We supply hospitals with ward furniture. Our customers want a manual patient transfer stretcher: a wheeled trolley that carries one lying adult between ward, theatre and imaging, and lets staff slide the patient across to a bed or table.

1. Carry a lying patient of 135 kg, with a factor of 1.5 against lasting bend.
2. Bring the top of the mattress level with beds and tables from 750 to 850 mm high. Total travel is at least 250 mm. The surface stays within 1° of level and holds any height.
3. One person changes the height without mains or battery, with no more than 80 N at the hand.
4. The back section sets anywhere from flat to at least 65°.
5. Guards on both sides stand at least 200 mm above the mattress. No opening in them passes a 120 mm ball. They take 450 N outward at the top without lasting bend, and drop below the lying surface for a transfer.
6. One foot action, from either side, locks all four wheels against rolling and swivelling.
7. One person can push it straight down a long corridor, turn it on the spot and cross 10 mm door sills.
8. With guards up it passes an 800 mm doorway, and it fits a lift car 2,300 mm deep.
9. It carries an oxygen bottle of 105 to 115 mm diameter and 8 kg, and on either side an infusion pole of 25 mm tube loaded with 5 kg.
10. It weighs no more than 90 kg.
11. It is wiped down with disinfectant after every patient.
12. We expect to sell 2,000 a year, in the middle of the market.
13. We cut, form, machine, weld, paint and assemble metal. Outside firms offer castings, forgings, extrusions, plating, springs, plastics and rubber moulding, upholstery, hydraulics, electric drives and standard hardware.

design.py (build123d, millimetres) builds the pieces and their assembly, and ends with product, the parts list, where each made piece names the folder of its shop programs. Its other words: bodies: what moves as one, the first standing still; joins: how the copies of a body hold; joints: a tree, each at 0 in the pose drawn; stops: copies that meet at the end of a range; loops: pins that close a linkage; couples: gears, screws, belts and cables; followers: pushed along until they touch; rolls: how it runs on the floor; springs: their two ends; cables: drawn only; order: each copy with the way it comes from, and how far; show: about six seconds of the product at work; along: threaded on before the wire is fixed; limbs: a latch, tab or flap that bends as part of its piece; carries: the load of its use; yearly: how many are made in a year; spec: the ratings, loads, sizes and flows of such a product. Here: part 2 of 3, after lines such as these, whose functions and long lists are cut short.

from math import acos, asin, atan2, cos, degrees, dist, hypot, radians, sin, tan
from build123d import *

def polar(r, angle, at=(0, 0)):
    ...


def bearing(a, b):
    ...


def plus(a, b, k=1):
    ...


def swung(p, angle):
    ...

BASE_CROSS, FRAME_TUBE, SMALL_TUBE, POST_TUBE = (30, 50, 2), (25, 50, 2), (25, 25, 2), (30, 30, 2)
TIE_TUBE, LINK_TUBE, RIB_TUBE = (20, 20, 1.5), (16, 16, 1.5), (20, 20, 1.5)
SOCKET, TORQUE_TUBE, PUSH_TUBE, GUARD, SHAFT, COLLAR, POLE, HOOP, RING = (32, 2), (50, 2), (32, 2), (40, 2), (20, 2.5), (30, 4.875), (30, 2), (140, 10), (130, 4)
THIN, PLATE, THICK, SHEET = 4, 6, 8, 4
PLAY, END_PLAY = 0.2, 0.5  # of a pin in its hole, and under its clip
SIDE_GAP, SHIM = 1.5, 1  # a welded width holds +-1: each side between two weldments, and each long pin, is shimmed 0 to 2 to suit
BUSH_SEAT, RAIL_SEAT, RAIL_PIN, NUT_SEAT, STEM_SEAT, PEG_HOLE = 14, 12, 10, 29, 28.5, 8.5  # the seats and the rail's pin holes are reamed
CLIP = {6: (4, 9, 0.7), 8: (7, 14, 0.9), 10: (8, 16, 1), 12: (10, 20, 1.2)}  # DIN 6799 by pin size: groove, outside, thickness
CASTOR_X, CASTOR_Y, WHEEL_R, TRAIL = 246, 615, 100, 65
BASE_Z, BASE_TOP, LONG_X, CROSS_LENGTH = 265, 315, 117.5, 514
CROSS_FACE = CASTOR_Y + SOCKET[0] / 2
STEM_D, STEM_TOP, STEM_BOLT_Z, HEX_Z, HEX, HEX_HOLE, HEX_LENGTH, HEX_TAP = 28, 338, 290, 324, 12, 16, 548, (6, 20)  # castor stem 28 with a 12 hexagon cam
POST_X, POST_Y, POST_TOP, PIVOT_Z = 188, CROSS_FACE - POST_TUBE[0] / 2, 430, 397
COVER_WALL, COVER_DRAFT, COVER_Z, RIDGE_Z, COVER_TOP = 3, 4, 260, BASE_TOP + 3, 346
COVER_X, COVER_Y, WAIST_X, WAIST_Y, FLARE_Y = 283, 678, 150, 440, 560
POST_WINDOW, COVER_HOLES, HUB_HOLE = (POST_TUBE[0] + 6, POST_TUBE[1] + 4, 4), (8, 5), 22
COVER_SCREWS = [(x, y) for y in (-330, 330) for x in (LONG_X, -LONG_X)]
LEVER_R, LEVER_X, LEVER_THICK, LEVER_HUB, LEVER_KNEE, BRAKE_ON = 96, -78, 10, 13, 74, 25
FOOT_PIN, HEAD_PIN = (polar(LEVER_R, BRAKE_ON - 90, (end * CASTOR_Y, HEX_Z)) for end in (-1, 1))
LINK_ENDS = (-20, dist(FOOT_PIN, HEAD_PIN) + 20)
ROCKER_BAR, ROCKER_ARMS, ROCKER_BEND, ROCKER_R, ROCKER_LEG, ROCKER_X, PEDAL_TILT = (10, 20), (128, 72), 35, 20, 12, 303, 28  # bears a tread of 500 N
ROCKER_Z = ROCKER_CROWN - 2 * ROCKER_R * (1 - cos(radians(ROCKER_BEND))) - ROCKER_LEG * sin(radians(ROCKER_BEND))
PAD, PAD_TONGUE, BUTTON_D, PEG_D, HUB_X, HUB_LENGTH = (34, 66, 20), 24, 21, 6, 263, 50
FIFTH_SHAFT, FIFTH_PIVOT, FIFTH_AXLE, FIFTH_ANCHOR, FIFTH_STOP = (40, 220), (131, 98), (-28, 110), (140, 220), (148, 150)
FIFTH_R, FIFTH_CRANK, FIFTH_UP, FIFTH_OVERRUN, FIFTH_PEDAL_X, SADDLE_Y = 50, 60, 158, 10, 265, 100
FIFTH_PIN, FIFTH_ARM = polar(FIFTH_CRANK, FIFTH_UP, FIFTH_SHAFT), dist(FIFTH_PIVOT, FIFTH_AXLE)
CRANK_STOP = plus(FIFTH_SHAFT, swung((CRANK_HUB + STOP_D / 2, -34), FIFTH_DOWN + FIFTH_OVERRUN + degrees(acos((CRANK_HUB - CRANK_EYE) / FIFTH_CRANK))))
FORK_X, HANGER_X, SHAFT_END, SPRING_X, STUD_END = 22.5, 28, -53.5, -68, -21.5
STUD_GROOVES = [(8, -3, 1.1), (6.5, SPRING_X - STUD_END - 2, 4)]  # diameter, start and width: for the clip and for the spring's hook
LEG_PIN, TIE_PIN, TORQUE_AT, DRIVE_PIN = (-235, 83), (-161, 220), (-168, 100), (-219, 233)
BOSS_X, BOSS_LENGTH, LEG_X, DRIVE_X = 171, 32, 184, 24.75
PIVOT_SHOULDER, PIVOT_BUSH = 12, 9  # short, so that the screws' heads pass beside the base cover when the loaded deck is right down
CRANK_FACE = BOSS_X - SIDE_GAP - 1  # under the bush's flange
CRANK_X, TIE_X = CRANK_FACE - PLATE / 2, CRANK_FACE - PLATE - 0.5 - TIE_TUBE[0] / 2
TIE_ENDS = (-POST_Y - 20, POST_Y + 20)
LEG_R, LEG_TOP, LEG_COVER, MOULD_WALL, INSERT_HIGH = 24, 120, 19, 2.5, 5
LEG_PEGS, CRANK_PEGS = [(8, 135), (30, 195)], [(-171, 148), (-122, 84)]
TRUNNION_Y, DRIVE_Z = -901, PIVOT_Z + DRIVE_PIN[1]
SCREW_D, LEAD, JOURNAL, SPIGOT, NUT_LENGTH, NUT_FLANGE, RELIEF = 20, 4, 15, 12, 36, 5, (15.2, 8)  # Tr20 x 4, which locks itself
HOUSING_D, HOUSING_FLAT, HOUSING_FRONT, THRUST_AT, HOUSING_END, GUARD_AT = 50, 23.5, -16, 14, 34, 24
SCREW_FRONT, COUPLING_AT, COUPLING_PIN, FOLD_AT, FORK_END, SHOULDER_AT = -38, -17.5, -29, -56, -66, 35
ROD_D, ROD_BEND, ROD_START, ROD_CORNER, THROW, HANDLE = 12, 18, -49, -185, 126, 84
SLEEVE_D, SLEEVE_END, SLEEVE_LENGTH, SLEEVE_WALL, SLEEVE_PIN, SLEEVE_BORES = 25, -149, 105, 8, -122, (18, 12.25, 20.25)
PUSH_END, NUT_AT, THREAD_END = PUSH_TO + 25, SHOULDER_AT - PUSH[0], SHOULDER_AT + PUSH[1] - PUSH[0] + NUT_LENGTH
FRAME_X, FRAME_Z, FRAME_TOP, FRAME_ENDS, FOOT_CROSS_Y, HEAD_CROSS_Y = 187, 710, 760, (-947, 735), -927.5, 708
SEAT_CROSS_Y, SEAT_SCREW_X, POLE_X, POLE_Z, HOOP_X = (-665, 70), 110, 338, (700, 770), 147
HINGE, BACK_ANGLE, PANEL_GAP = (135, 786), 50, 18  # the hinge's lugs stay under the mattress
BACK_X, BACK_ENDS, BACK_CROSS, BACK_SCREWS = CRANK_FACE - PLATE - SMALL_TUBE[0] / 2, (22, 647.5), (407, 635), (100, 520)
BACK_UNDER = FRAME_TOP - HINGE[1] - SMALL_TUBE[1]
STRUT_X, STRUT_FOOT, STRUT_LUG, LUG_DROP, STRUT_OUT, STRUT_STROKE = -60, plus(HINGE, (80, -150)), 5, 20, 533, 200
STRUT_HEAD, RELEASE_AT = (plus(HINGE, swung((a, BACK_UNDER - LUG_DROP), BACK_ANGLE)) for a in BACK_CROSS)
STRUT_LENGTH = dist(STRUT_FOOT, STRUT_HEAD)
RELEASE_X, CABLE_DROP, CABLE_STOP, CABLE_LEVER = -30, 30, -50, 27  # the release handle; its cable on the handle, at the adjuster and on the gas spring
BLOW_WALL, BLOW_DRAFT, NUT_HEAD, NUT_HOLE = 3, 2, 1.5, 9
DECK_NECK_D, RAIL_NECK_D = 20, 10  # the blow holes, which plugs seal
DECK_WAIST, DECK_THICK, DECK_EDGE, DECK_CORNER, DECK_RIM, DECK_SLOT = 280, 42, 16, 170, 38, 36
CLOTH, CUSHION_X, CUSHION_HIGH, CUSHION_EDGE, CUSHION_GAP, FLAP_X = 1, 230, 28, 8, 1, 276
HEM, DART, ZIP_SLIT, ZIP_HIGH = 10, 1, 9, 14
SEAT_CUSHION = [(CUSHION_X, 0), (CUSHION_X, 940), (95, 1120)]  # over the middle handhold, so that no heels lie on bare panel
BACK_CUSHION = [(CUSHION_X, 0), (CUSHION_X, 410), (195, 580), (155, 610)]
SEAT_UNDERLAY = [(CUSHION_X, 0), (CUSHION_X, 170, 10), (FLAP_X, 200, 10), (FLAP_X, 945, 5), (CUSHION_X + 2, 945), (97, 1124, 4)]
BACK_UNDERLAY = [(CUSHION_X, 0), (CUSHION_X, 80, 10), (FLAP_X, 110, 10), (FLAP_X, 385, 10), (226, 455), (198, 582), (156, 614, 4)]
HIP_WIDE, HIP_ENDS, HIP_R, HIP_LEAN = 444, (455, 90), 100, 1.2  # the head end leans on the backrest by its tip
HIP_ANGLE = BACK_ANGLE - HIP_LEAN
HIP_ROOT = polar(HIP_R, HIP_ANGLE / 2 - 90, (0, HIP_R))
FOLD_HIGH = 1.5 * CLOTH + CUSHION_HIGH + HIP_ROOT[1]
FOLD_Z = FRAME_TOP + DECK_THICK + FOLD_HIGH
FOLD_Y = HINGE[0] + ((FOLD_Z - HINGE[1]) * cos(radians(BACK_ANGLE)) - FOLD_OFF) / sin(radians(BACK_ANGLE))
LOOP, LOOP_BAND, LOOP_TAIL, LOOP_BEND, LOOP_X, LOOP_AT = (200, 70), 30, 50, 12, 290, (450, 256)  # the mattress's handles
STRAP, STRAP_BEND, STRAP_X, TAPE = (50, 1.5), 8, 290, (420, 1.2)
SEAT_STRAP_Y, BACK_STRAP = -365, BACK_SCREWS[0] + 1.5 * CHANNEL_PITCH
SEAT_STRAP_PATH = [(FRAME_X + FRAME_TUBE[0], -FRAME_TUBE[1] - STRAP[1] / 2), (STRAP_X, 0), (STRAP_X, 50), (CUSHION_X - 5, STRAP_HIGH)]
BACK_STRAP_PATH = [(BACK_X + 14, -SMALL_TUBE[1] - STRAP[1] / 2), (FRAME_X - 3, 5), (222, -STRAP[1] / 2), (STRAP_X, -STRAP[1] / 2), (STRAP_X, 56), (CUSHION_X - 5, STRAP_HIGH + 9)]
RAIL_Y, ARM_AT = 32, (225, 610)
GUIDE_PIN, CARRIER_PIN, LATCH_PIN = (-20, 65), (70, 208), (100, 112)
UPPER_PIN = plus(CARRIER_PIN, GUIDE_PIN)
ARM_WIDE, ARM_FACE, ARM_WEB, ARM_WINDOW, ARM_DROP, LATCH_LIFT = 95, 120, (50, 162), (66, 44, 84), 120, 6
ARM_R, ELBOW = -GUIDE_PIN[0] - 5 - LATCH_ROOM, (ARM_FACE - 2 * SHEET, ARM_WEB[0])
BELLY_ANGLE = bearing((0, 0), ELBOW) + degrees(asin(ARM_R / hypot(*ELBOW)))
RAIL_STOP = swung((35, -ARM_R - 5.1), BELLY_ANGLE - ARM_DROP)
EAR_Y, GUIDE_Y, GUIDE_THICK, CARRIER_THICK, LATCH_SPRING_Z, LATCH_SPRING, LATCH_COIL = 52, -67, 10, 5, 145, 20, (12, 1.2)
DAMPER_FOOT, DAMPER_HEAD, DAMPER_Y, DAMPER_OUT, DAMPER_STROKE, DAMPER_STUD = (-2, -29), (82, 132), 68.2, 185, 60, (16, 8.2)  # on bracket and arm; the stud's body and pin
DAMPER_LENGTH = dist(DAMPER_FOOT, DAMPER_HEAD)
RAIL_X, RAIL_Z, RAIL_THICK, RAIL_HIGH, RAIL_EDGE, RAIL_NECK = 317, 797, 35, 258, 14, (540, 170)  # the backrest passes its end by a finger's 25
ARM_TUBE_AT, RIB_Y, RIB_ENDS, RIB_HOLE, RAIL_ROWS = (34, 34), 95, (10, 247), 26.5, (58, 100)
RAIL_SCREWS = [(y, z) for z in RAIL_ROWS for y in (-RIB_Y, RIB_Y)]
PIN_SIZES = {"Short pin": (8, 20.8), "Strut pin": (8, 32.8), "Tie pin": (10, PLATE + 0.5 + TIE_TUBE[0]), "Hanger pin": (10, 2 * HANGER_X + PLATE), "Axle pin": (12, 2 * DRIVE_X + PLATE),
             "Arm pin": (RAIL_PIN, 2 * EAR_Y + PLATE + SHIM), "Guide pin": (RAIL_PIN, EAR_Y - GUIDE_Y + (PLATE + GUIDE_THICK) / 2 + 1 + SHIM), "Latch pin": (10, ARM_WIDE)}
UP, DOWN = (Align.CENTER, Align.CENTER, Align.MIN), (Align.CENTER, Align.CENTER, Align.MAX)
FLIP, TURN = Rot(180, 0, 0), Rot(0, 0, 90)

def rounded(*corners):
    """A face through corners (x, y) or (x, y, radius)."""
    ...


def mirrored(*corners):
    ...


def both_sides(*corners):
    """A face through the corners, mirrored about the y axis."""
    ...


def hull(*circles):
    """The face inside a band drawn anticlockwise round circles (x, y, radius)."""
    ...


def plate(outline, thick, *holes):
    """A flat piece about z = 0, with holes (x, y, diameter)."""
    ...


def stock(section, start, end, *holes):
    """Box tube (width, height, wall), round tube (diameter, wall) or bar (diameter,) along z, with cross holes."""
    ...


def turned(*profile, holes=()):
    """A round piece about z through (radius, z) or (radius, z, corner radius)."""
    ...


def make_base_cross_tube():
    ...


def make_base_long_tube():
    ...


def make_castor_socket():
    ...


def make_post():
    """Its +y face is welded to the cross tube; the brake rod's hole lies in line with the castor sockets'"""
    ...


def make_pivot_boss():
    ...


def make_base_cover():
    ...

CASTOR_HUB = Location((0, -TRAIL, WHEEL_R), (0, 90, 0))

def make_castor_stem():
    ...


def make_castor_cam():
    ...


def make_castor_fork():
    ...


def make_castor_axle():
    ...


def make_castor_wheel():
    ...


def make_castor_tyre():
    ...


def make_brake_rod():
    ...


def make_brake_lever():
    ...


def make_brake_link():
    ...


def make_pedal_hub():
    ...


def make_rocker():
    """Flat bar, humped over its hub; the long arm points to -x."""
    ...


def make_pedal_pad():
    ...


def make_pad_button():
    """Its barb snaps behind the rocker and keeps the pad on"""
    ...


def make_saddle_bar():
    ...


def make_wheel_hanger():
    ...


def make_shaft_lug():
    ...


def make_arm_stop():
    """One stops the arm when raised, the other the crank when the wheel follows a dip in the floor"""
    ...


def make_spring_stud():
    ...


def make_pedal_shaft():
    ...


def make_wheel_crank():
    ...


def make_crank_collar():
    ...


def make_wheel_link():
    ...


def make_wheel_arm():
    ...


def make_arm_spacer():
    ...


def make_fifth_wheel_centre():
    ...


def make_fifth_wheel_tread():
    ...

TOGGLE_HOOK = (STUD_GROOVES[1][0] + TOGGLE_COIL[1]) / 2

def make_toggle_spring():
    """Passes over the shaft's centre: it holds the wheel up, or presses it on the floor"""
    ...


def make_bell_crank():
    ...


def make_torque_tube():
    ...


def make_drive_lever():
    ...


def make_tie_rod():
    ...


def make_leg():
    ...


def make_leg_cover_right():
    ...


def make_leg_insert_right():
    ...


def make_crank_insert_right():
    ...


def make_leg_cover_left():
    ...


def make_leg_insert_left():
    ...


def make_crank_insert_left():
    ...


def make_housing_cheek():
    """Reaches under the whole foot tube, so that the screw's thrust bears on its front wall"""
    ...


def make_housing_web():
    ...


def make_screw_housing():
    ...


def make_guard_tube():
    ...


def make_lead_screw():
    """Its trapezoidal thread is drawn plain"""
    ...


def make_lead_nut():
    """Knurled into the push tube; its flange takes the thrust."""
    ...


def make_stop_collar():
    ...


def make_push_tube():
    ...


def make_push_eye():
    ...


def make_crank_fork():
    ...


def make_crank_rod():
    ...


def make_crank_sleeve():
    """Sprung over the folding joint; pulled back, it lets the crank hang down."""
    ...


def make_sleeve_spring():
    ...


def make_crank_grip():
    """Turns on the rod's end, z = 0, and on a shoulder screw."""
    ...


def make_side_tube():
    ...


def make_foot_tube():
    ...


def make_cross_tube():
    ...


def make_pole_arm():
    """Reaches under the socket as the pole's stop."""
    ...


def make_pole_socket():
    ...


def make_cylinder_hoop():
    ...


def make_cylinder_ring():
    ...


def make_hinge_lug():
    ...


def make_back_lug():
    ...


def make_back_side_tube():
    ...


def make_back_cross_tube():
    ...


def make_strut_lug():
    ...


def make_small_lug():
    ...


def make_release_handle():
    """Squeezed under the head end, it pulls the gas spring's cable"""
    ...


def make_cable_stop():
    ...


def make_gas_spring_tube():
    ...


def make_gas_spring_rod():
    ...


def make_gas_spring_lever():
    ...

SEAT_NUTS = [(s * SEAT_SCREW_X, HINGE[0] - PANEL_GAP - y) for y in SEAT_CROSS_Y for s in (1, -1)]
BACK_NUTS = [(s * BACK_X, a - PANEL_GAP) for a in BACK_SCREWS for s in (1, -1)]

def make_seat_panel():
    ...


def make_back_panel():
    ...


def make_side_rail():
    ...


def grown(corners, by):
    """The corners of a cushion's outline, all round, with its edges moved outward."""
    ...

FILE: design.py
def end_band(corners, first, inner, outer):
    """A strip along the cushion's end, from that corner to its twin."""
    return rounded(*grown(corners, outer)[first:-first], *grown(corners, inner)[first:-first][::-1])


def cushion(corners, inset, hem=False):
    with BuildPart() as pad:
        with BuildSketch(Plane.XY.offset(inset)):
            Polygon(*grown(corners, -inset), align=None)
        extrude(amount=CUSHION_HIGH - 2 * inset)
        fillet(pad.edges().group_by(Axis.Z)[-1], CUSHION_EDGE - inset)
        if hem:
            fillet(pad.edges().group_by(Axis.Z)[0], 2 * CLOTH - inset)
    return pad.part

def cushion_cover(corners, zip_from):
    """One cut of coated cloth, with a hem to sew to the underlay and its end open for the zip. The dart at each corner is sewn shut; it is drawn open"""
    skin, slit = cushion(corners, 0, True) - cushion(corners, CLOTH, True), end_band(corners, zip_from, -2 * HEM, 5)
    top, wall = grown(corners, -CUSHION_EDGE), CUSHION_HIGH - CUSHION_EDGE
    with BuildPart() as cover:
        add(skin)
        with BuildSketch():
            Polygon(*grown(corners, -HEM), align=None)
        extrude(amount=2 * CLOTH, mode=Mode.SUBTRACT)
        extrude(slit, amount=ZIP_SLIT, mode=Mode.SUBTRACT)
        with Locations([Location(a, bearing(a, b)) for a, b in zip(top, mirrored(*corners))]):
            Box(4 * CUSHION_EDGE, DART, wall, align=UP, mode=Mode.SUBTRACT)
        with BuildSketch(Plane.XY.offset(wall)):
            for before, at, after in zip(top[-1:] + top, top, top[1:] + top[:1]):
                Polygon(at, *[polar(3 * CUSHION_EDGE, bearing(*edge) - 90, at) for edge in ((before, at), (at, after))], align=None)
        extrude(amount=CUSHION_EDGE, mode=Mode.SUBTRACT)
    return cover.part


SEAT_ZIP, BACK_ZIP = 1, 3  # the corner at which each begins


def make_seat_foam():
    return cushion(SEAT_CUSHION, CLOTH)


def make_back_foam():
    return cushion(BACK_CUSHION, CLOTH)


def make_seat_cover():
    return cushion_cover(SEAT_CUSHION, SEAT_ZIP)


def make_back_cover():
    return cushion_cover(BACK_CUSHION, BACK_ZIP)


def make_zip():
    return plate(end_band(SEAT_CUSHION, SEAT_ZIP, 0, 1.5), ZIP_HIGH)


def make_back_zip():
    return plate(end_band(BACK_CUSHION, BACK_ZIP, 0, 1.5), ZIP_HIGH)


def make_seat_underlay():
    """Slides on the deck; its side flaps carry the handles."""
    return plate(both_sides(*SEAT_UNDERLAY), CLOTH)


def make_back_underlay():
    return plate(both_sides(*BACK_UNDERLAY), CLOTH)


def band(path, wide, thick):
    """Cloth along a path in the plane z = 0."""
    with BuildPart() as cloth:
        with BuildSketch(Plane(path @ 0, (0, 0, 1), path % 0)):
            Rectangle(wide, thick)
        sweep(path=path)
    return cloth.part


def hip_path():
    """Its bend begins at the origin."""
    knee = (HIP_R * tan(radians(HIP_ANGLE / 2)), 0)
    return FilletPolyline((-HIP_ENDS[0], 0), knee, polar(knee[0] + HIP_ENDS[1], HIP_ANGLE, knee), radius=HIP_R).wire()


def make_hip_panel():
    return band(hip_path(), HIP_WIDE, CLOTH)


def loop_corners(tail):
    """A mattress handle laid flat, standing on y = 0."""
    (wide, high), b = LOOP, LOOP_BAND
    right = [(wide / 2 - b, high - b, 25), (wide / 2 - b, -tail), (wide / 2, -tail), (wide / 2, high, 25 + b)]
    return mirrored(*right)


def make_mattress_handle():
    """Its tails lie on y = 0 and point to -x; the loop stands up."""
    leg = band(FilletPolyline((-LOOP_TAIL, 0), (LOOP_BEND, 0), (LOOP_BEND, LOOP_BEND + 5), radius=LOOP_BEND).wire(), LOOP_BAND, STRAP[1])
    bow = plate(rounded(*loop_corners(0)), STRAP[1])
    with BuildPart() as handle:
        with Locations([(0, 0, side * (LOOP[0] - LOOP_BAND) / 2) for side in (1, -1)]):
            add(leg)
        with Locations(Location((LOOP_BEND, LOOP_BEND, 0), (0, 90, 0))):
            add(bow)
    return handle.part


def strap_path(corners):
    """Once round frame, panel and mattress, with one end over the other."""
    (x, z), lap, end = corners[-1], STRAP[1] + 2 * TAPE[1], TAPE[0] / 2 + 5
    return FilletPolyline((end, z), *mirrored(*corners)[len(corners):], *corners[:-1], (x, z + lap), (-end, z + lap), radius=STRAP_BEND).wire()


def make_strap():
    """Opens at its hook-and-loop tapes; closed over a trunk 220 deep they still lap 200."""
    return band(strap_path(SEAT_STRAP_PATH), *STRAP)


def make_back_strap():
    return band(strap_path(BACK_STRAP_PATH), *STRAP)


def make_tape():
    return plate(Rectangle(*TAPE), STRAP[0])


# ---------------------------------------------------------------- rail carrier, in the plane (outward, up) about the arm's pivot
def make_rail_bracket():
    """Rises to the side tube's upper corner, so that a push on the rail bears on its top wall"""
    inner, under = FRAME_X - ARM_AT[0], FRAME_Z - ARM_AT[1]
    outer, top = inner + FRAME_TUBE[0], under + FRAME_TUBE[1] - 2 * FRAME_TUBE[2]
    outline = rounded((inner, RAIL_STOP[1] - 14, 12), (12, RAIL_STOP[1] - 14, 14), (18, -5, 16), (18, 70, 20), (outer + 12, top), (outer, top), (outer, under), (inner, under))
    return plate(outline, PLATE, *[(*p, RAIL_PIN) for p in ((0, 0), GUIDE_PIN)], *[(*p, 10 + PLAY) for p in (RAIL_STOP, DAMPER_FOOT)])


def make_rail_stop():
    return stock((10,), -EAR_Y - 5, EAR_Y + 5)


def arm_cheek():
    x, (cx, cz), heel = ARM_FACE - 2 * SHEET, CARRIER_PIN, -ARM_R / tan(radians(90 - BELLY_ANGLE) / 2)
    outline = rounded((-ARM_R, heel, ARM_R), (x, ARM_WEB[0]), (x, ARM_WEB[1]), (100, 178, 6), (cx + 15, 183, 8), (cx + 12, cz + 12, 11.5), (cx - 12, cz + 12, 11.5), (cx - 12, 140, 40), (25, 88, 40), (-ARM_R, 78, 8))
    return plate(outline, SHEET, (0, 0, RAIL_SEAT), (cx, cz, RAIL_SEAT), (*LATCH_PIN, 10 + PLAY))


def make_rail_arm():
    """A channel, with a window for the latch's paddle."""
    bend, (wide, high, z) = 2 * SHEET, ARM_WINDOW
    cheek = arm_cheek()
    with BuildPart() as arm:
        with BuildSketch(Plane.XZ.offset(-ARM_WEB[0])):
            with Locations((ARM_FACE - 2 * bend, 0)):
                RectangleRounded(4 * bend, ARM_WIDE, bend)
                RectangleRounded(4 * bend - 2 * SHEET, ARM_WIDE - 2 * SHEET, bend - SHEET, mode=Mode.SUBTRACT)
            with Locations((ARM_FACE - bend, 0)):
                Rectangle(4 * bend, 2 * ARM_WIDE, align=(Align.MAX, Align.CENTER), mode=Mode.SUBTRACT)
        extrude(amount=ARM_WEB[0] - ARM_WEB[1])
        with BuildSketch(Plane.YZ.offset(ARM_FACE)):
            with Locations((z, 0)):
                RectangleRounded(high, wide, 4)
        extrude(amount=-SHEET, mode=Mode.SUBTRACT)
        with Locations([(0, 0, side * (ARM_WIDE - SHEET) / 2) for side in (1, -1)]):
            add(cheek)
    return arm.part


def make_arm_tube():
    """Ties the arm's cheeks, so that a push on the rail's end can't twist them"""
    return stock(GUARD, SHEET - ARM_WIDE / 2, ARM_WIDE / 2 - SHEET, (0, 5, "Y", True))


def make_link_spacer():
    return stock((16, 2.75), -2.9, 2.9)


def make_guide_link():
    (x, z), (u, v) = GUIDE_PIN, UPPER_PIN
    outline = rounded((x - 10, z - 21, 13), (85, 92, 50), (85, 230, 40), (u + 7, v + 21, 13), (u - 22, v + 6, 13), (58, 218, 30), (58, 116, 35), (x - 22, z + 7, 13))
    return plate(outline, GUIDE_THICK, (x, z, RAIL_SEAT), (u, v, RAIL_SEAT))


def make_carrier_ear():
    face, (cx, cz), (u, v) = RAIL_X - CARRIER_THICK - ARM_AT[0], CARRIER_PIN, UPPER_PIN
    return plate(rounded((cx - 9, cz - 13, 11), (face, cz - 13), (face, v + 22), (u - 17, v + 10, 12)), PLATE, (cx, cz, RAIL_PIN), (u, v, RAIL_PIN))

def make_carrier_plate():
    outline = both_sides((95, 3, 4), (95, 28, 3), (148, 28, 8), (116, 130, 10))
    return plate(outline, CARRIER_THICK, *[(*p, 6.6) for p in RAIL_SCREWS])


def make_damper_stud():
    (groove, _, clip), (body, length), r = CLIP[6], DAMPER_STUD, 2.975
    z, end = body + length, body + length + clip + 2
    return turned((0, 0), (5, 0), (5, body), (r, body), (r, z), (groove / 2, z), (groove / 2, z + clip + 0.1), (r, z + clip + 0.1), (r, end), (0, end))


def damper_eye():
    return plate(hull((0, 0, 6), (14, 0, 4)), 6, (0, 0, 6.1))


def make_damper_tube():
    """A gas spring that takes three quarters of the rail's fall; its oil takes the rest"""
    return damper_eye() + Rot(0, 90, 0) * turned((0, 16), (7.5, 16, 3), (7.5, 106, 1.5), (3.1, 106), (3.1, 22), (0, 22))


def make_damper_rod():
    return damper_eye() + Rot(0, 90, 0) * stock((6,), 16, DAMPER_OUT - DAMPER_STROKE - 24)


def make_latch_hook():
    """Hooks over the guide link's pin; the ramp at its tip lifts it as the rail comes up"""
    way, face, z = bearing(GUIDE_PIN, LATCH_PIN), ARM_FACE - 2 * SHEET, LATCH_SPRING_Z
    seat, tip = ARM_FACE - SHEET - LATCH_SPRING, ARM_FACE - SHEET - (z + 3 - LATCH_PIN[1]) * tan(radians(LATCH_LIFT)) + 0.09
    tooth = [(*plus(GUIDE_PIN, swung(p, way)), r) for *p, r in ((-14, 17, 4), (-25, 10, 1.5), (-9, -3, 1.5), (-5.02, -3, 0.5), (-5.02, 5.2, 1), (40, 5.2, 20))]
    tongue = [(seat + 6, z - 12, 2), (seat, z - 8), (seat, z - 3), (tip, z - 3), (tip, z + 3), (seat, z + 3), (seat, z + 9, 2), (seat - 12, z + 9, 4), (70, 118, 15)]
    outline = rounded(*tooth, (95, 70, 10), (face, 70), (face, 112), (face - 5, 125, 4), *tongue)
    return plate(outline, PLATE, (*LATCH_PIN, 10 + PLAY))


def make_latch_paddle():
    return plate(RectangleRounded(ARM_WIDE - 4 * SHEET - 1, ARM_WINDOW[1] + 10, 4), SHEET)


def make_latch_spring():
    return stock(LATCH_COIL, 0, LATCH_SPRING)


def pin(d, stack, under=0.04):
    """Headed pin with a groove for an E-clip; the head stands on z = 0."""
    (groove, _, clip), grip = CLIP[d], stack + END_PLAY
    r, end = (d - under) / 2, -grip - clip - 2.5
    return turned((0, 2.5), (d / 2 + 1.5, 2.5), (d / 2 + 2, 2), (d / 2 + 2, 0), (r, 0), (r, -grip), (groove / 2, -grip), (groove / 2, -grip - clip - 0.1), (r, -grip - clip - 0.1), (r, end + 0.4), (r - 0.4, end), (0, end))

def make_short_pin():
    return pin(*PIN_SIZES["Short pin"])


def make_strut_pin():
    return pin(*PIN_SIZES["Strut pin"])


def make_tie_pin():
    return pin(*PIN_SIZES["Tie pin"])


def make_hanger_pin():
    return pin(*PIN_SIZES["Hanger pin"])


def make_axle_pin():
    return pin(*PIN_SIZES["Axle pin"], under=0.15)  # runs in the wheel's bore of 12


def make_arm_pin():
    return pin(*PIN_SIZES["Arm pin"])


def make_guide_pin():
    return pin(*PIN_SIZES["Guide pin"])


def make_latch_pin():
    return pin(*PIN_SIZES["Latch pin"])


# ---------------------------------------------------------------- standard parts
def keyed(part, top, key, deep):
    with BuildPart() as screw:
        add(part)
        with BuildSketch(Plane.XY.offset(top)):
            RegularPolygon(key / 2, 6, major_radius=False)
        extrude(amount=-deep, mode=Mode.SUBTRACT)
    return screw.part


def make_button_screw(length):
    return keyed(turned((0, -length), (2.4, -length), (3, 0.6 - length), (3, 0), (5.25, 0), (5.25, 0.5), (4.4, 2, 2), (2.4, 3.3), (0, 3.3)), 3.3, 4, 2)


def make_cap_screw(length):
    return keyed(turned((0, -length), (3, -length), (3, 0), (5, 0), (5, 6, 0.5), (0, 6)), 6, 5, 3.3)


def make_set_screw():
    return keyed(stock((5,), -8, 0), 0, 2.5, 3)


def make_thin_nut():
    with BuildPart() as nut:
        with BuildSketch():
            RegularPolygon(5, 6, major_radius=False)
            Circle(3, mode=Mode.SUBTRACT)
        extrude(amount=3)
    return nut.part


def make_cable_adjuster():
    return turned((1.2, -20), (3, -20), (3, 0), (4.5, 0), (4.5, 10), (2.6, 10), (2.6, 3), (1.2, 3))


def make_bearing_washer(bore, outside):
    with BuildPart() as washer:
        add(stock((outside, (outside - bore) / 2), 0, 3.2))
        with Locations((0, 0, 4.575)):
            Torus(10.75, 2.476, mode=Mode.SUBTRACT)
    return washer.part


def make_bearing_balls():
    with BuildPart() as balls:
        add(stock((27, 5.5), -0.83, 0.83))
        with PolarLocations(10.75, 12):
            Sphere(2.381)
    return balls.part


def make_tapping_screw():
    return turned((0, -9.5), (0.4, -9.5), (2.1, -6.1), (2.1, 0), (4, 0), (4, 2), (2.6, 3.5), (0, 3.5))


def make_hex_bolt():
    return Pos(0, 0, 2.65) * plate(RegularPolygon(6.5, 6, major_radius=False), 5.3) + stock((8,), -10, 0)


def make_shoulder_screw(d, length, m, thread, head, high, key):
    return keyed(turned((0, -thread), (m / 2, -thread), (m / 2, -3), (0.39 * m, -3), (0.39 * m, 0), (d / 2, 0), (d / 2, length), (head / 2, length), (head / 2, length + high, 0.7), (0, length + high)), length + high, key, 0.6 * high)


def make_bush(bore, length):
    return turned((bore / 2 + 0.03, 1), (bore / 2 + 4, 1), (bore / 2 + 4, 0), (bore / 2 + 1, 0), (bore / 2 + 1, 1 - length), (bore / 2 + 0.03, 1 - length))


def make_clip(d):
    groove, outside, thick = CLIP[d]
    with BuildPart() as clip:
        add(stock((outside, (outside - groove) / 2), 0, thick))
        with Locations((outside / 2, 0)):
            Box(outside, 0.85 * groove, thick, align=UP, mode=Mode.SUBTRACT)
    return clip.part


def make_spring_pin(d, length):
    with BuildPart() as spring_pin:
        add(turned((0.3 * d, -length), (0.4 * d, -length), (d / 2, 0.2 * d - length), (d / 2, -0.2 * d), (0.4 * d, 0), (0.3 * d, 0)))
        with Locations((0, -d / 2)):
            Box(0.12 * d, d, length, align=DOWN, mode=Mode.SUBTRACT)
    return spring_pin.part


def make_rivet_nut(length):
    return turned((3, -length), (4.45, -length), (4.45, 0), (6.5, 0), (6.5, NUT_HEAD), (3.6, NUT_HEAD), (3.6, 6.5 - length), (3, 6.5 - length))


def make_tube_plug(section, head, deep):
    """Its oversize ribs bend to the bore; it is drawn as it sits"""
    h, w, wall = section
    with BuildPart() as plug:
        with BuildSketch():
            RectangleRounded(w, h, 2 * wall)
        extrude(amount=head)
        fillet(plug.edges().group_by(Axis.Z)[-1], 0.7 * head)
        add(stock((w - 2 * wall, h - 2 * wall, wall), -deep, 0))
    return plug.part


def make_weld_plug(d, deep):
    """Spun into its hole until it melts, and lies flush"""
    r = d / 2 + 0.03
    return turned((0, 0), (r, 0), (r, -deep), (r - 2.5, -deep), (r - 2.5, -3), (0, -3))


def make_hole_plug():
    r = HUB_HOLE / 2
    return turned((0, 1.5), (r + 2.25, 1.2), (r + 2.25, 0), (r - 0.1, 0), (r - 0.1, -3.4), (r + 0.4, -3.8), (r - 0.5, -9), (r - 1.25, -9), (r - 1.25, 0), (0, 0))


def make_round_plug(d, wall, proud):
    """Its ribs stand proud of the tube's bore."""
    rib, sleeve = d / 2 - wall + proud, d / 2 - wall - 1.2
    ribs = [p for z in (-2, -5, -8, -11) for p in ((sleeve, z), (rib, z), (rib, z - 0.9), (sleeve, z - 0.9))]
    return turned((0, 4), (d / 2, 4, 1.6), (d / 2, 0), (sleeve, 0), *ribs, (sleeve, -13), (sleeve - 1.6, -13), (sleeve - 1.6, 0), (0, 0))


def make_knob():
    with BuildPart() as knob:
        add(turned((4.5, 0), (7, 0), (7, 13), (20, 13), (20, 22, 3), (0, 26), (0, 15), (4.5, 15)))
        with Locations((0, 0, 15)), PolarLocations(22.4, 7):
            Cylinder(6, 30, mode=Mode.SUBTRACT)
    return knob.part


def make_knob_stud():
    return turned((0, -30), (3.25, -30), (4, -29.25), (4, 0), (4.5, 0), (4.5, 15), (0, 15))


# ---------------------------------------------------------------- places; of most pairs, the odd copy is on the right
SIDES = (1, -1)
X, Y, Z, NX, NY, NZ = (1, 0, 0), (0, 1, 0), (0, 0, 1), (-1, 0, 0), (0, -1, 0), (0, 0, -1)


def on_x(x, at, turn=0):
    """A plate or tube whose z points right, at (y, z)."""
    return Pos(x, *at) * Rot(turn, 0, 0) * Location(Plane.YZ)


def on_y(x, y, z):
    return Location(Plane((x, y, z), NX, Y))


def outward(side, x, at):
    return Pos(side * x, *at) * Rot(0, 0, 90 - 90 * side) * Location(Plane.YZ)


def between(x, a, b):
    """A tube or spring from a toward b, both (y, z)."""
    return Pos(x, *a) * Rot(bearing(a, b), 0, 0) * on_y(0, 0, 0)


def on_rail(side, y=0, at=(0, 0)):
    x, z = plus(ARM_AT, at)
    return Pos(side * x, RAIL_Y + y, z) * Rot(0, 0, 90 - 90 * side) * Location(Plane.XZ)


def point(place, *at):
    return tuple((place * Pos(*at or (0, 0, 0))).position)


def way(place, *along):
    return tuple(Vector(point(place, *along)) - place.position)


CORNERS = [(side, end) for end in (-1, 1) for side in SIDES]
CASTORS = [Pos(side * CASTOR_X, end * CASTOR_Y, 0) for side, end in CORNERS]
PIVOTS = [(end * POST_Y, PIVOT_Z) for end in (-1, 1)]
LEG_PINS, TIE_PINS = ([plus(p, corner) for p in PIVOTS] for corner in (LEG_PIN, TIE_PIN))
BUSHED = [(side, at) for at in (*PIVOTS, *LEG_PINS, HINGE) for side in SIDES]
BRAKE = {end: ((end * CASTOR_Y, HEX_Z), BRAKE_ON - 90) for end in (-1, 1)}
LEVERS = [on_x(LEVER_X, *BRAKE[-1]), on_x(LEVER_X, *BRAKE[1]) * FLIP]
ROD_PLUG = Location(((HEX_Z - COVER_Z) * tan(radians(COVER_DRAFT)) - COVER_X, CASTOR_Y, HEX_Z), (0, COVER_DRAFT - 90, 0))
HUBS = [on_x(side * HUB_X, *BRAKE[-1]) * Rot(90 - 90 * side, 0, 0) for side in SIDES]
ROCKERS = [*[on_x(side * ROCKER_X, BRAKE[-1][0], PEDAL_TILT) for side in SIDES], on_x(FIFTH_PEDAL_X, FIFTH_SHAFT, -PEDAL_TILT) * Rot(0, 180, 0)]
PADS = [rocker * Location(Plane((end * arm, ROCKER_Z, 0), (0, 0, end), Y)) for rocker in ROCKERS for end, arm in zip((-1, 1), ROCKER_ARMS)]
SET_SCREWS = [lever * Pos(0, HEX / 2 + 8, 0) * Rot(-90, 0, 0) for lever in LEVERS]
BRAKE_LINK = between(LEVER_X - (LEVER_THICK + LINK_TUBE[0]) / 2 - 0.5, FOOT_PIN, HEAD_PIN)
PEG_WASHERS = [outward(side, x, plus(at, peg)) * FLIP for x, origins, pegs in ((CRANK_FACE - PLATE, PIVOTS, CRANK_PEGS), (LEG_X - PLATE / 2, LEG_PINS, LEG_PEGS))
               for at in origins for side in SIDES for peg in pegs]
DRIVE = on_y(0, TRUNNION_Y, DRIVE_Z)
GRIP_END = DRIVE * Pos(0, -THROW, ROD_CORNER - HANDLE) * FLIP
BACK = Pos(0, *HINGE) * Rot(BACK_ANGLE, 0, 0)
BACK_TUBE_Z, BACK_FLAT = BACK_UNDER + SMALL_TUBE[1] / 2, BACK * Pos(0, 0, FRAME_TOP - HINGE[1])
SIDE_TUBES = [on_y(side * (FRAME_X + FRAME_TUBE[0] / 2), 0, (FRAME_Z + FRAME_TOP) / 2) for side in SIDES]
BACK_TUBES = [BACK * on_y(side * BACK_X, 0, BACK_TUBE_Z) * Rot(0, 0, 180) for side in SIDES]
TIE_RODS = [on_y(side * TIE_X, TIE_PIN[0], TIE_PINS[0][1]) for side in SIDES]
SEAT_PANEL = Pos(0, HINGE[0] - PANEL_GAP, FRAME_TOP + DECK_THICK / 2) * Rot(0, 0, 180)
BACK_PANEL = BACK_FLAT * Pos(0, PANEL_GAP, DECK_THICK / 2)
SEAT_PAD, BACK_PAD = (Pos(0, FOLD_Y, FOLD_Z) * turn * Pos(0, CUSHION_GAP, CLOTH - FOLD_HIGH) for turn in (Rot(0, 0, 180), Rot(HIP_ANGLE, 0, 0)))
HIP = on_x(0, plus((FOLD_Y, FOLD_Z), HIP_ROOT, -1))
LOOP_PLACES = [pad * Pos(0, at, STRAP[1] / 2) * Rot(0, 0, turn) * Location((LOOP_X, 0, 0), (roll, 0, 0))
               for pad, at, rolls in zip((SEAT_PAD, BACK_PAD), LOOP_AT, ((90, -90), (-90, -90))) for turn, roll in zip((0, 180), rolls)]
STRAPS = [at * Location(Plane.XZ) for at in (Pos(0, SEAT_STRAP_Y, FRAME_TOP), BACK_FLAT * Pos(0, BACK_STRAP, 0))]
TAPES = [at * Pos(0, path[-1][1] + (STRAP[1] + TAPE[1]) / 2, 0) for at, path in zip(STRAPS, (SEAT_STRAP_PATH, BACK_STRAP_PATH))]
RAILS = [outward(side, RAIL_X + RAIL_THICK / 2, (RAIL_Y, RAIL_Z)) for side in SIDES]
DECK_NUTS = [panel * Pos(*at, NUT_HEAD - DECK_THICK / 2) * FLIP for panel, nuts in ((SEAT_PANEL, SEAT_NUTS), (BACK_PANEL, BACK_NUTS)) for at in nuts]
RAIL_NUTS = [rail * Pos(*at, NUT_HEAD - RAIL_THICK / 2) * FLIP for rail in RAILS for at in RAIL_SCREWS]
RIB_HOLES = [rail * Location((y, 0, 0), (-90, 0, 0)) for rail in RAILS for y in (-RIB_Y, RIB_Y)]
DAMPERS = [on_rail(side, DAMPER_Y, DAMPER_HEAD) * Rot(0, 0, bearing(DAMPER_HEAD, DAMPER_FOOT)) for side in SIDES]
STRUT = between(STRUT_X, STRUT_FOOT, STRUT_HEAD) * Rot(0, 0, -90)
STRUT_LEVER = STRUT * Pos(0, 0, STRUT_LENGTH - 14)
RELEASE = BACK * Pos(RELEASE_X, BACK_CROSS[1], BACK_UNDER - LUG_DROP) * Location(Plane.XZ)
ADJUSTER = RELEASE * Location((CABLE_STOP - THIN / 2 - 7, -CABLE_DROP, 0), (0, -90, 0))
CLAMP = on_x(HOOP_X, (HEAD_CROSS_Y, FRAME_Z - HOOP[0] / 2), 200)
KNOB_GAP = 5
KNOB = CLAMP * Pos(0, HOOP[0] / 2 + KNOB_GAP, 0) * Rot(-90, 0, 0)
LATCH_SPRINGS = [on_rail(side, 0, (ARM_FACE - SHEET - LATCH_SPRING, LATCH_SPRING_Z)) * Rot(0, 90, 0) for side in SIDES]
TOGGLE = between(SPRING_X, FIFTH_PIN, FIFTH_ANCHOR) * Pos(0, 0, -TOGGLE_HOOK) * TURN


def rail_pins(y, *pivots):
    return [Location(Plane(point(on_rail(side, y, at)), Z, Y if y > 0 else NY)) for at in pivots for side in SIDES]


DAMPER_STUDS = [*rail_pins(EAR_Y - PLATE / 2, DAMPER_FOOT), *rail_pins(ARM_WIDE / 2, DAMPER_HEAD)]
PINS = {  # the underside of each head
    "Short pin": [RELEASE * Pos(0, 0, 10.4) * TURN, outward(-1, 10.4 - STRUT_X, STRUT_FOOT) * TURN],
    "Strut pin": [on_x(STRUT_X + 16.4, STRUT_HEAD, 90 + BACK_ANGLE)],
    "Tie pin": [*[outward(side, CRANK_FACE, at) * TURN for at in TIE_PINS for side in SIDES], *[on_x(LEVER_X + LEVER_THICK / 2, at, 90) for at in (FOOT_PIN, HEAD_PIN)]],
    "Hanger pin": [on_x(HANGER_X + PLATE / 2, FIFTH_PIVOT, 90)],
    "Axle pin": [on_x(FORK_X + THIN / 2, FIFTH_AXLE, 90), on_x(DRIVE_X + PLATE / 2, plus(PIVOTS[1], DRIVE_PIN), 90)],
    "Arm pin": rail_pins(EAR_Y + PLATE / 2, (0, 0), CARRIER_PIN),
    "Guide pin": rail_pins(GUIDE_Y - GUIDE_THICK / 2 - 1, GUIDE_PIN, UPPER_PIN),
    "Latch pin": rail_pins(-ARM_WIDE / 2, LATCH_PIN),
}
SHIMMED = {f"{name}-{k}": head * Pos(0, 0, -PIN_SIZES[name][1]) for name in ("Arm pin", "Guide pin") for k, head in enumerate(PINS[name], 1)}
SHIM_OF = {copy: f"Pin shim-{k}" for k, copy in enumerate(SHIMMED, 1)}
CLIPS, CLIP_OF = {8: [], 10: [on_x(STUD_END + STUD_GROOVES[0][1], FIFTH_PIN, 90)], 12: []}, {"Spring stud-2": "Clip-1"}
for name, (d, stack) in PIN_SIZES.items():
    kind = {8: "Small clip", 10: "Clip", 12: "Large clip"}[d]
    for k, head in enumerate(PINS[name], 1):
        CLIPS[d].append(head * Pos(0, 0, -stack - END_PLAY - CLIP[d][2] - 0.05))
        CLIP_OF[f"{name}-{k}"] = f"{kind}-{len(CLIPS[d])}"


def copies(piece, places):
    return [place * piece for place in places]


def ends(tubes, start, end):
    return [tube * at for at in (Pos(0, 0, start) * FLIP, Pos(0, 0, end)) for tube in tubes]

if __name__ == "__main__":
    assembly = Compound(children=[
        *copies(make_base_cross_tube(), [on_x(0, (end * (CROSS_FACE + BASE_CROSS[0] / 2), (BASE_Z + BASE_TOP) / 2)) for end in (-1, 1)]),  # Base cross tube
        *copies(make_base_long_tube(), [on_y(side * LONG_X, 0, (BASE_Z + BASE_TOP) / 2) for side in SIDES]),  # Base long tube
        *copies(make_castor_socket(), CASTORS),  # Castor socket
        *copies(make_post(), [Location((side * POST_X, end * POST_Y, 0), 90 - 90 * end) for side, end in CORNERS]),  # Post
        *copies(make_tube_plug(POST_TUBE, 4, 13), [Pos(side * POST_X, end * POST_Y, POST_TOP) for side, end in CORNERS]),  # Post cap
        *copies(make_pivot_boss(), [outward(side, BOSS_X, at) for side, at in BUSHED]),  # Pivot boss
        make_base_cover(),  # Base cover-1
        *copies(make_tapping_screw(), [Pos(*at, RIDGE_Z) for at in COVER_SCREWS]),  # Cover screw
        ROD_PLUG * make_hole_plug(),  # Hole plug-1
        *copies(make_castor_stem(), CASTORS),  # Castor stem
        *copies(make_castor_cam(), [on_x(side * CASTOR_X, *BRAKE[end]) for side, end in CORNERS]),  # Castor cam
        *copies(make_castor_fork(), CASTORS),  # Castor fork
        *copies(make_castor_axle(), [castor * CASTOR_HUB for castor in CASTORS]),  # Castor axle
        *copies(make_castor_wheel(), [castor * CASTOR_HUB for castor in CASTORS]),  # Castor wheel
        *copies(make_castor_tyre(), [castor * CASTOR_HUB for castor in CASTORS]),  # Castor tyre
        *copies(make_hex_bolt(), [castor * outward(side, SOCKET[0] / 2, (0, STEM_BOLT_Z)) for castor in CASTORS for side in SIDES]),  # Stem bolt
        *copies(make_brake_rod(), [on_x(0, *BRAKE[end]) for end in (-1, 1)]),  # Brake rod
        *copies(make_brake_lever(), LEVERS),  # Brake lever
        *copies(make_set_screw(), SET_SCREWS),  # Set screw

        BRAKE_LINK * make_brake_link(),  # Brake link-1
        *copies(make_tube_plug(LINK_TUBE, 3, 11), ends([BRAKE_LINK], *LINK_ENDS)),  # Link plug
        *copies(make_pedal_hub(), HUBS),  # Pedal hub
        *copies(make_cap_screw(50), [hub * Pos(0, 0, HUB_LENGTH) for hub in HUBS]),  # Pedal screw
        *copies(make_rocker(), ROCKERS),  # Rocker
        *copies(make_pedal_pad(), PADS),  # Pedal pad
        *copies(make_pad_button(), [pad * Pos(0, 0, PAD[2] / 2 - 1.5) for pad in PADS[::2]]),  # Red button
        *copies(make_pad_button(), [pad * Pos(0, 0, PAD[2] / 2 - 1.5) for pad in PADS[1::2]]),  # Green button
        Pos(0, SADDLE_Y, BASE_Z - THICK / 2) * make_saddle_bar(),  # Saddle bar-1
        *copies(make_wheel_hanger(), [on_x(side * HANGER_X, (0, 0)) for side in SIDES]),  # Wheel hanger
        on_x(LONG_X, FIFTH_SHAFT) * make_shaft_lug(),  # Shaft lug-1
        *copies(make_arm_stop(), [on_x(0, at) for at in (FIFTH_STOP, CRANK_STOP)]),  # Arm stop
        *copies(make_spring_stud(), [on_x(STUD_END, at) for at in (FIFTH_ANCHOR, FIFTH_PIN)]),  # Spring stud
        on_x(0, FIFTH_SHAFT) * make_pedal_shaft(),  # Pedal shaft-1
        on_x(SHAFT_END + 16 + PLATE / 2, FIFTH_SHAFT, FIFTH_UP) * make_wheel_crank(),  # Wheel crank-1
        on_x(SHAFT_END, FIFTH_SHAFT) * make_crank_collar(),  # Crank collar-1
        *copies(make_spring_pin(5, 28), [on_y(x, *plus(FIFTH_SHAFT, (14, 0))) for x in (SHAFT_END + 8, HANGER_X + 6)]),  # Shaft pin
        on_x(-HANGER_X, FIFTH_PIN, bearing(FIFTH_PIN, FIFTH_AXLE)) * make_wheel_link(),  # Wheel link-1
        *copies(make_wheel_arm(), [on_x(side * FORK_X, FIFTH_PIVOT) for side in SIDES]),  # Wheel arm
        on_x(0, FIFTH_PIVOT) * make_arm_spacer(),  # Arm spacer-1
        on_x(-20, FIFTH_AXLE) * make_fifth_wheel_centre(),  # Fifth wheel centre-1
        on_x(-20, FIFTH_AXLE) * make_fifth_wheel_tread(),  # Fifth wheel tread-1
        on_x(-20, FIFTH_AXLE) * stock((20, 4), 0, 40),  # Fifth wheel bush-1
        TOGGLE * make_toggle_spring(),  # Toggle spring-1
        *copies(make_bell_crank(), [on_x(side * CRANK_X, at) for at in PIVOTS for side in SIDES]),  # Bell crank
        *copies(make_torque_tube(), [on_x(0, plus(at, TORQUE_AT), 180) for at in PIVOTS]),  # Torque tube
        *copies(make_drive_lever(), [on_x(side * DRIVE_X, PIVOTS[1]) for side in SIDES]),  # Drive lever
        *copies(make_crank_insert_right(), [outward(1, CRANK_FACE, at) for at in PIVOTS]),  # Crank insert right
        *copies(make_crank_insert_left(), [outward(-1, CRANK_FACE, at) for at in PIVOTS]),  # Crank insert left
        *copies(make_bush(12, PIVOT_BUSH), [outward(side, CRANK_FACE, at) for side, at in BUSHED]),  # Pivot bush
        *copies(stock((18, 2.97), 0, SHIM), [outward(side, BOSS_X - SHIM, at) for side, at in BUSHED]),  # Shim ring
        *copies(make_shoulder_screw(12, PIVOT_SHOULDER, 10, 16, 18, 9, 6), [outward(side, BOSS_X, at) * FLIP for side, at in BUSHED]),  # Pivot screw
        *copies(make_tie_rod(), TIE_RODS),  # Tie rod
        *copies(make_tube_plug(TIE_TUBE, 3, 11), ends(TIE_RODS, *TIE_ENDS)),  # Tie rod plug
        *copies(make_leg(), [on_x(side * LEG_X, at) for at in LEG_PINS for side in SIDES]),  # Leg
        *copies(make_leg_cover_right(), [outward(1, FRAME_X, at) for at in LEG_PINS]),  # Leg cover right
        *copies(make_leg_cover_left(), [outward(-1, FRAME_X, at) for at in LEG_PINS]),  # Leg cover left
        *copies(make_leg_insert_right(), [outward(1, FRAME_X + LEG_COVER, at) for at in LEG_PINS]),  # Leg insert right
        *copies(make_leg_insert_left(), [outward(-1, FRAME_X + LEG_COVER, at) for at in LEG_PINS]),  # Leg insert left
        *copies(stock((15.4, 3.9), 0, 0.4), PEG_WASHERS),  # Push-on washer
        *copies(make_housing_cheek(), [on_x(side * (HOUSING_FLAT + 0.5 + PLATE / 2), (TRUNNION_Y, DRIVE_Z)) for side in SIDES]),  # Housing cheek
        on_y(0, TRUNNION_Y - 14, (FRAME_Z + DRIVE_Z + 35) / 2) * make_housing_web(),  # Housing web-1
        DRIVE * make_screw_housing(),  # Screw housing-1
        *copies(make_shoulder_screw(10, 10, 8, 13, 16, 7, 5), [outward(side, HOUSING_FLAT, (TRUNNION_Y, DRIVE_Z)) for side in SIDES]),  # Trunnion screw
        DRIVE * make_guard_tube(),  # Guard tube-1
        DRIVE * Pos(0, 0, HOUSING_FRONT) * FLIP * make_bush(JOURNAL, 12),  # Screw bush-1
        DRIVE * Pos(0, 0, THRUST_AT) * make_bearing_washer(16, 28),  # Thrust bearing seat-1
        DRIVE * Pos(0, 0, THRUST_AT + 4.5) * make_bearing_balls(),  # Thrust bearing balls-1
        DRIVE * Pos(0, 0, THRUST_AT + 9) * FLIP * make_bearing_washer(JOURNAL, 27.8),  # Thrust bearing race-1
        DRIVE * make_lead_screw(),  # Lead screw-1
        DRIVE * Pos(0, 0, NUT_AT) * make_lead_nut(),  # Lead nut-1
        DRIVE * Pos(0, 0, THREAD_END) * make_stop_collar(),  # Stop collar-1
        on_x(12, (TRUNNION_Y + THREAD_END + 8, DRIVE_Z)) * make_spring_pin(5, 24),  # Collar pin-1
        DRIVE * make_push_tube(),  # Push tube-1
        DRIVE * Pos(0, 0, PUSH_END) * make_round_plug(*PUSH_TUBE, 0.35),  # Push tube plug-1
        on_x(0, plus(PIVOTS[1], DRIVE_PIN)) * make_push_eye(),  # Push eye-1
        DRIVE * make_crank_fork(),  # Crank fork-1
        *copies(make_spring_pin(4, 18), [on_x(9, (TRUNNION_Y + at, DRIVE_Z)) for at in (COUPLING_PIN, FOLD_AT)]),  # Cross pin
        DRIVE * make_crank_rod(),  # Crank rod-1
        on_x(8, (TRUNNION_Y + SLEEVE_PIN, DRIVE_Z)) * make_spring_pin(3, 16),  # Sleeve pin-1
        DRIVE * Pos(0, 0, SLEEVE_PIN + 1.5) * make_sleeve_spring(),  # Sleeve spring-1
        DRIVE * make_crank_sleeve(),  # Crank sleeve-1
        GRIP_END * make_crank_grip(),  # Crank grip-1
        GRIP_END * make_shoulder_screw(8, 10, 6, 11, 13, 5.5, 4),  # Grip screw-1
        *copies(make_side_tube(), SIDE_TUBES),  # Side tube
        *copies(make_tube_plug(FRAME_TUBE, 5, 17), [at * TURN for at in ends(SIDE_TUBES, *FRAME_ENDS)]),  # Tube plug
        on_x(0, (FOOT_CROSS_Y, (FRAME_Z + FRAME_TOP) / 2)) * make_foot_tube(),  # Foot tube-1
        *copies(make_cross_tube(), [on_x(0, (y, FRAME_TOP - SMALL_TUBE[1] / 2), 180) for y in SEAT_CROSS_Y]),  # Cross tube
        *copies(make_cross_tube(), [on_x(0, (y, FRAME_Z + SMALL_TUBE[1] / 2), 180) for y in (HINGE[0], HEAD_CROSS_Y)]),  # Cross tube
        *copies(make_pole_arm(), [outward(side, 0, (SEAT_CROSS_Y[0], 0)) * Rot(0, -90, 0) for side in SIDES]),  # Pole arm
        *copies(make_pole_socket(), [Pos(side * POLE_X, SEAT_CROSS_Y[0], 0) for side in SIDES]),  # Pole socket
        CLAMP * make_cylinder_hoop(),  # Cylinder hoop-1
        on_x(-HOOP_X, (HEAD_CROSS_Y, FRAME_Z - RING[0] / 2)) * make_cylinder_ring(),  # Cylinder ring-1
        KNOB * make_knob(),  # Knob-1
        KNOB * make_knob_stud(),  # Knob stud-1
        *copies(make_hinge_lug(), [on_x(side * LEG_X, HINGE) for side in SIDES]),  # Hinge lug
        *copies(make_strut_lug(), [on_x(STRUT_X + side * (5.4 + STRUT_LUG / 2), STRUT_FOOT) for side in SIDES]),  # Strut lug
        *copies(make_back_side_tube(), BACK_TUBES),  # Back side tube
        *copies(make_tube_plug(SMALL_TUBE, 4, 13), ends(BACK_TUBES, *BACK_ENDS)),  # Back tube plug
        *copies(make_back_cross_tube(), [BACK * on_x(0, (a, BACK_TUBE_Z)) for a in BACK_CROSS]),  # Back cross tube
        *copies(make_back_lug(), [on_x(side * CRANK_X, HINGE, BACK_ANGLE) for side in SIDES]),  # Back lug
        *copies(make_small_lug(), [*[on_x(STRUT_X + side * 13.4, STRUT_HEAD, BACK_ANGLE) for side in SIDES], *[RELEASE * Pos(0, 0, side * 7.4) for side in SIDES]]),  # Small lug
        RELEASE * make_release_handle(),  # Release handle-1
        on_x(RELEASE_X + CABLE_STOP, RELEASE_AT, BACK_ANGLE) * make_cable_stop(),  # Cable stop-1
        ADJUSTER * make_cable_adjuster(),  # Cable adjuster-1
        *copies(make_thin_nut(), [ADJUSTER * Pos(0, 0, z) for z in (-7, -10 - THIN)]),  # Lock nut
        STRUT * make_gas_spring_tube(),  # Gas spring tube-1
        STRUT * Pos(0, 0, STRUT_LENGTH - STRUT_OUT) * make_gas_spring_rod(),  # Gas spring rod-1
        STRUT_LEVER * make_gas_spring_lever(),  # Gas spring lever-1
        SEAT_PANEL * make_seat_panel(),  # Seat panel-1
        BACK_PANEL * make_back_panel(),  # Back panel-1
        *copies(make_rivet_nut(14), DECK_NUTS),  # Rivet nut
        *copies(make_weld_plug(DECK_NECK_D, 6), [panel * Rot(90, 0, 0) for panel in (SEAT_PANEL, BACK_PANEL)]),  # Panel plug
        *copies(make_button_screw(20), [nut * Pos(0, 0, NUT_HEAD + SMALL_TUBE[2]) for nut in DECK_NUTS]),  # Panel screw
        SEAT_PAD * Pos(0, 0, -CLOTH / 2) * make_seat_underlay(),  # Seat underlay-1
        SEAT_PAD * make_seat_foam(),  # Seat foam-1
        SEAT_PAD * make_seat_cover(),  # Seat cover-1

        SEAT_PAD * Pos(0, 0, ZIP_HIGH / 2) * make_zip(),  # Zip-1
        BACK_PAD * Pos(0, 0, -CLOTH / 2) * make_back_underlay(),  # Back underlay-1
        BACK_PAD * make_back_foam(),  # Back foam-1
        BACK_PAD * make_back_cover(),  # Back cover-1
        BACK_PAD * Pos(0, 0, ZIP_HIGH / 2) * make_back_zip(),  # Back zip-1
        HIP * make_hip_panel(),  # Hip panel-1
        *copies(make_mattress_handle(), LOOP_PLACES),  # Mattress handle
        STRAPS[0] * make_strap(),  # Strap-1
        STRAPS[1] * make_back_strap(),  # Back strap-1
        *copies(make_tape(), TAPES),  # Loop tape
        *copies(make_tape(), [at * Pos(0, TAPE[1], 0) for at in TAPES]),  # Hook tape
        *copies(make_rail_bracket(), [on_rail(side, y) for y in (-EAR_Y, EAR_Y) for side in SIDES]),  # Rail bracket
        *copies(make_rail_stop(), [on_rail(side, 0, RAIL_STOP) for side in SIDES]),  # Rail stop
        *copies(make_rail_arm(), [on_rail(side) for side in SIDES]),  # Rail arm
        *copies(make_arm_tube(), [on_rail(side, 0, ARM_TUBE_AT) * FLIP for side in SIDES]),  # Arm tube
        *copies(make_guide_link(), [on_rail(side, GUIDE_Y) for side in SIDES]),  # Guide link
        *copies(make_bush(10, 7), [at for y in (ARM_WIDE / 2, -ARM_WIDE / 2) for at in rail_pins(y, (0, 0), CARRIER_PIN)]),  # Arm bush
        *copies(make_bush(10, 12), rail_pins(GUIDE_Y - GUIDE_THICK / 2, GUIDE_PIN, UPPER_PIN)),  # Link bush

        *copies(make_damper_stud(), DAMPER_STUDS),  # Damper stud
        *copies(make_damper_tube(), DAMPERS),  # Damper tube
        *copies(make_damper_rod(), [at * Location((DAMPER_LENGTH, 0), 180) for at in DAMPERS]),  # Damper rod
        *copies(make_clip(6), [at * Pos(0, 0, sum(DAMPER_STUD) + 0.05) for at in DAMPER_STUDS]),  # Damper clip
        *copies(make_link_spacer(), [on_rail(side, -EAR_Y - PLATE, at) for at in (GUIDE_PIN, UPPER_PIN) for side in SIDES]),  # Link spacer
        *copies(make_latch_hook(), [on_rail(side) for side in SIDES]),  # Latch hook
        *copies(make_latch_paddle(), [outward(side, ARM_AT[0] + ARM_FACE - 1.5 * SHEET, (RAIL_Y, ARM_AT[1] + ARM_WINDOW[2])) for side in SIDES]),  # Latch paddle
        *copies(make_latch_spring(), LATCH_SPRINGS),  # Latch spring
        *copies(make_carrier_ear(), [on_rail(side, y) for y in (-EAR_Y, EAR_Y) for side in SIDES]),  # Carrier ear
        *copies(make_carrier_plate(), [rail * Pos(0, 0, -(RAIL_THICK + CARRIER_THICK) / 2) for rail in RAILS]),  # Carrier plate
        *copies(make_side_rail(), RAILS),  # Side rail
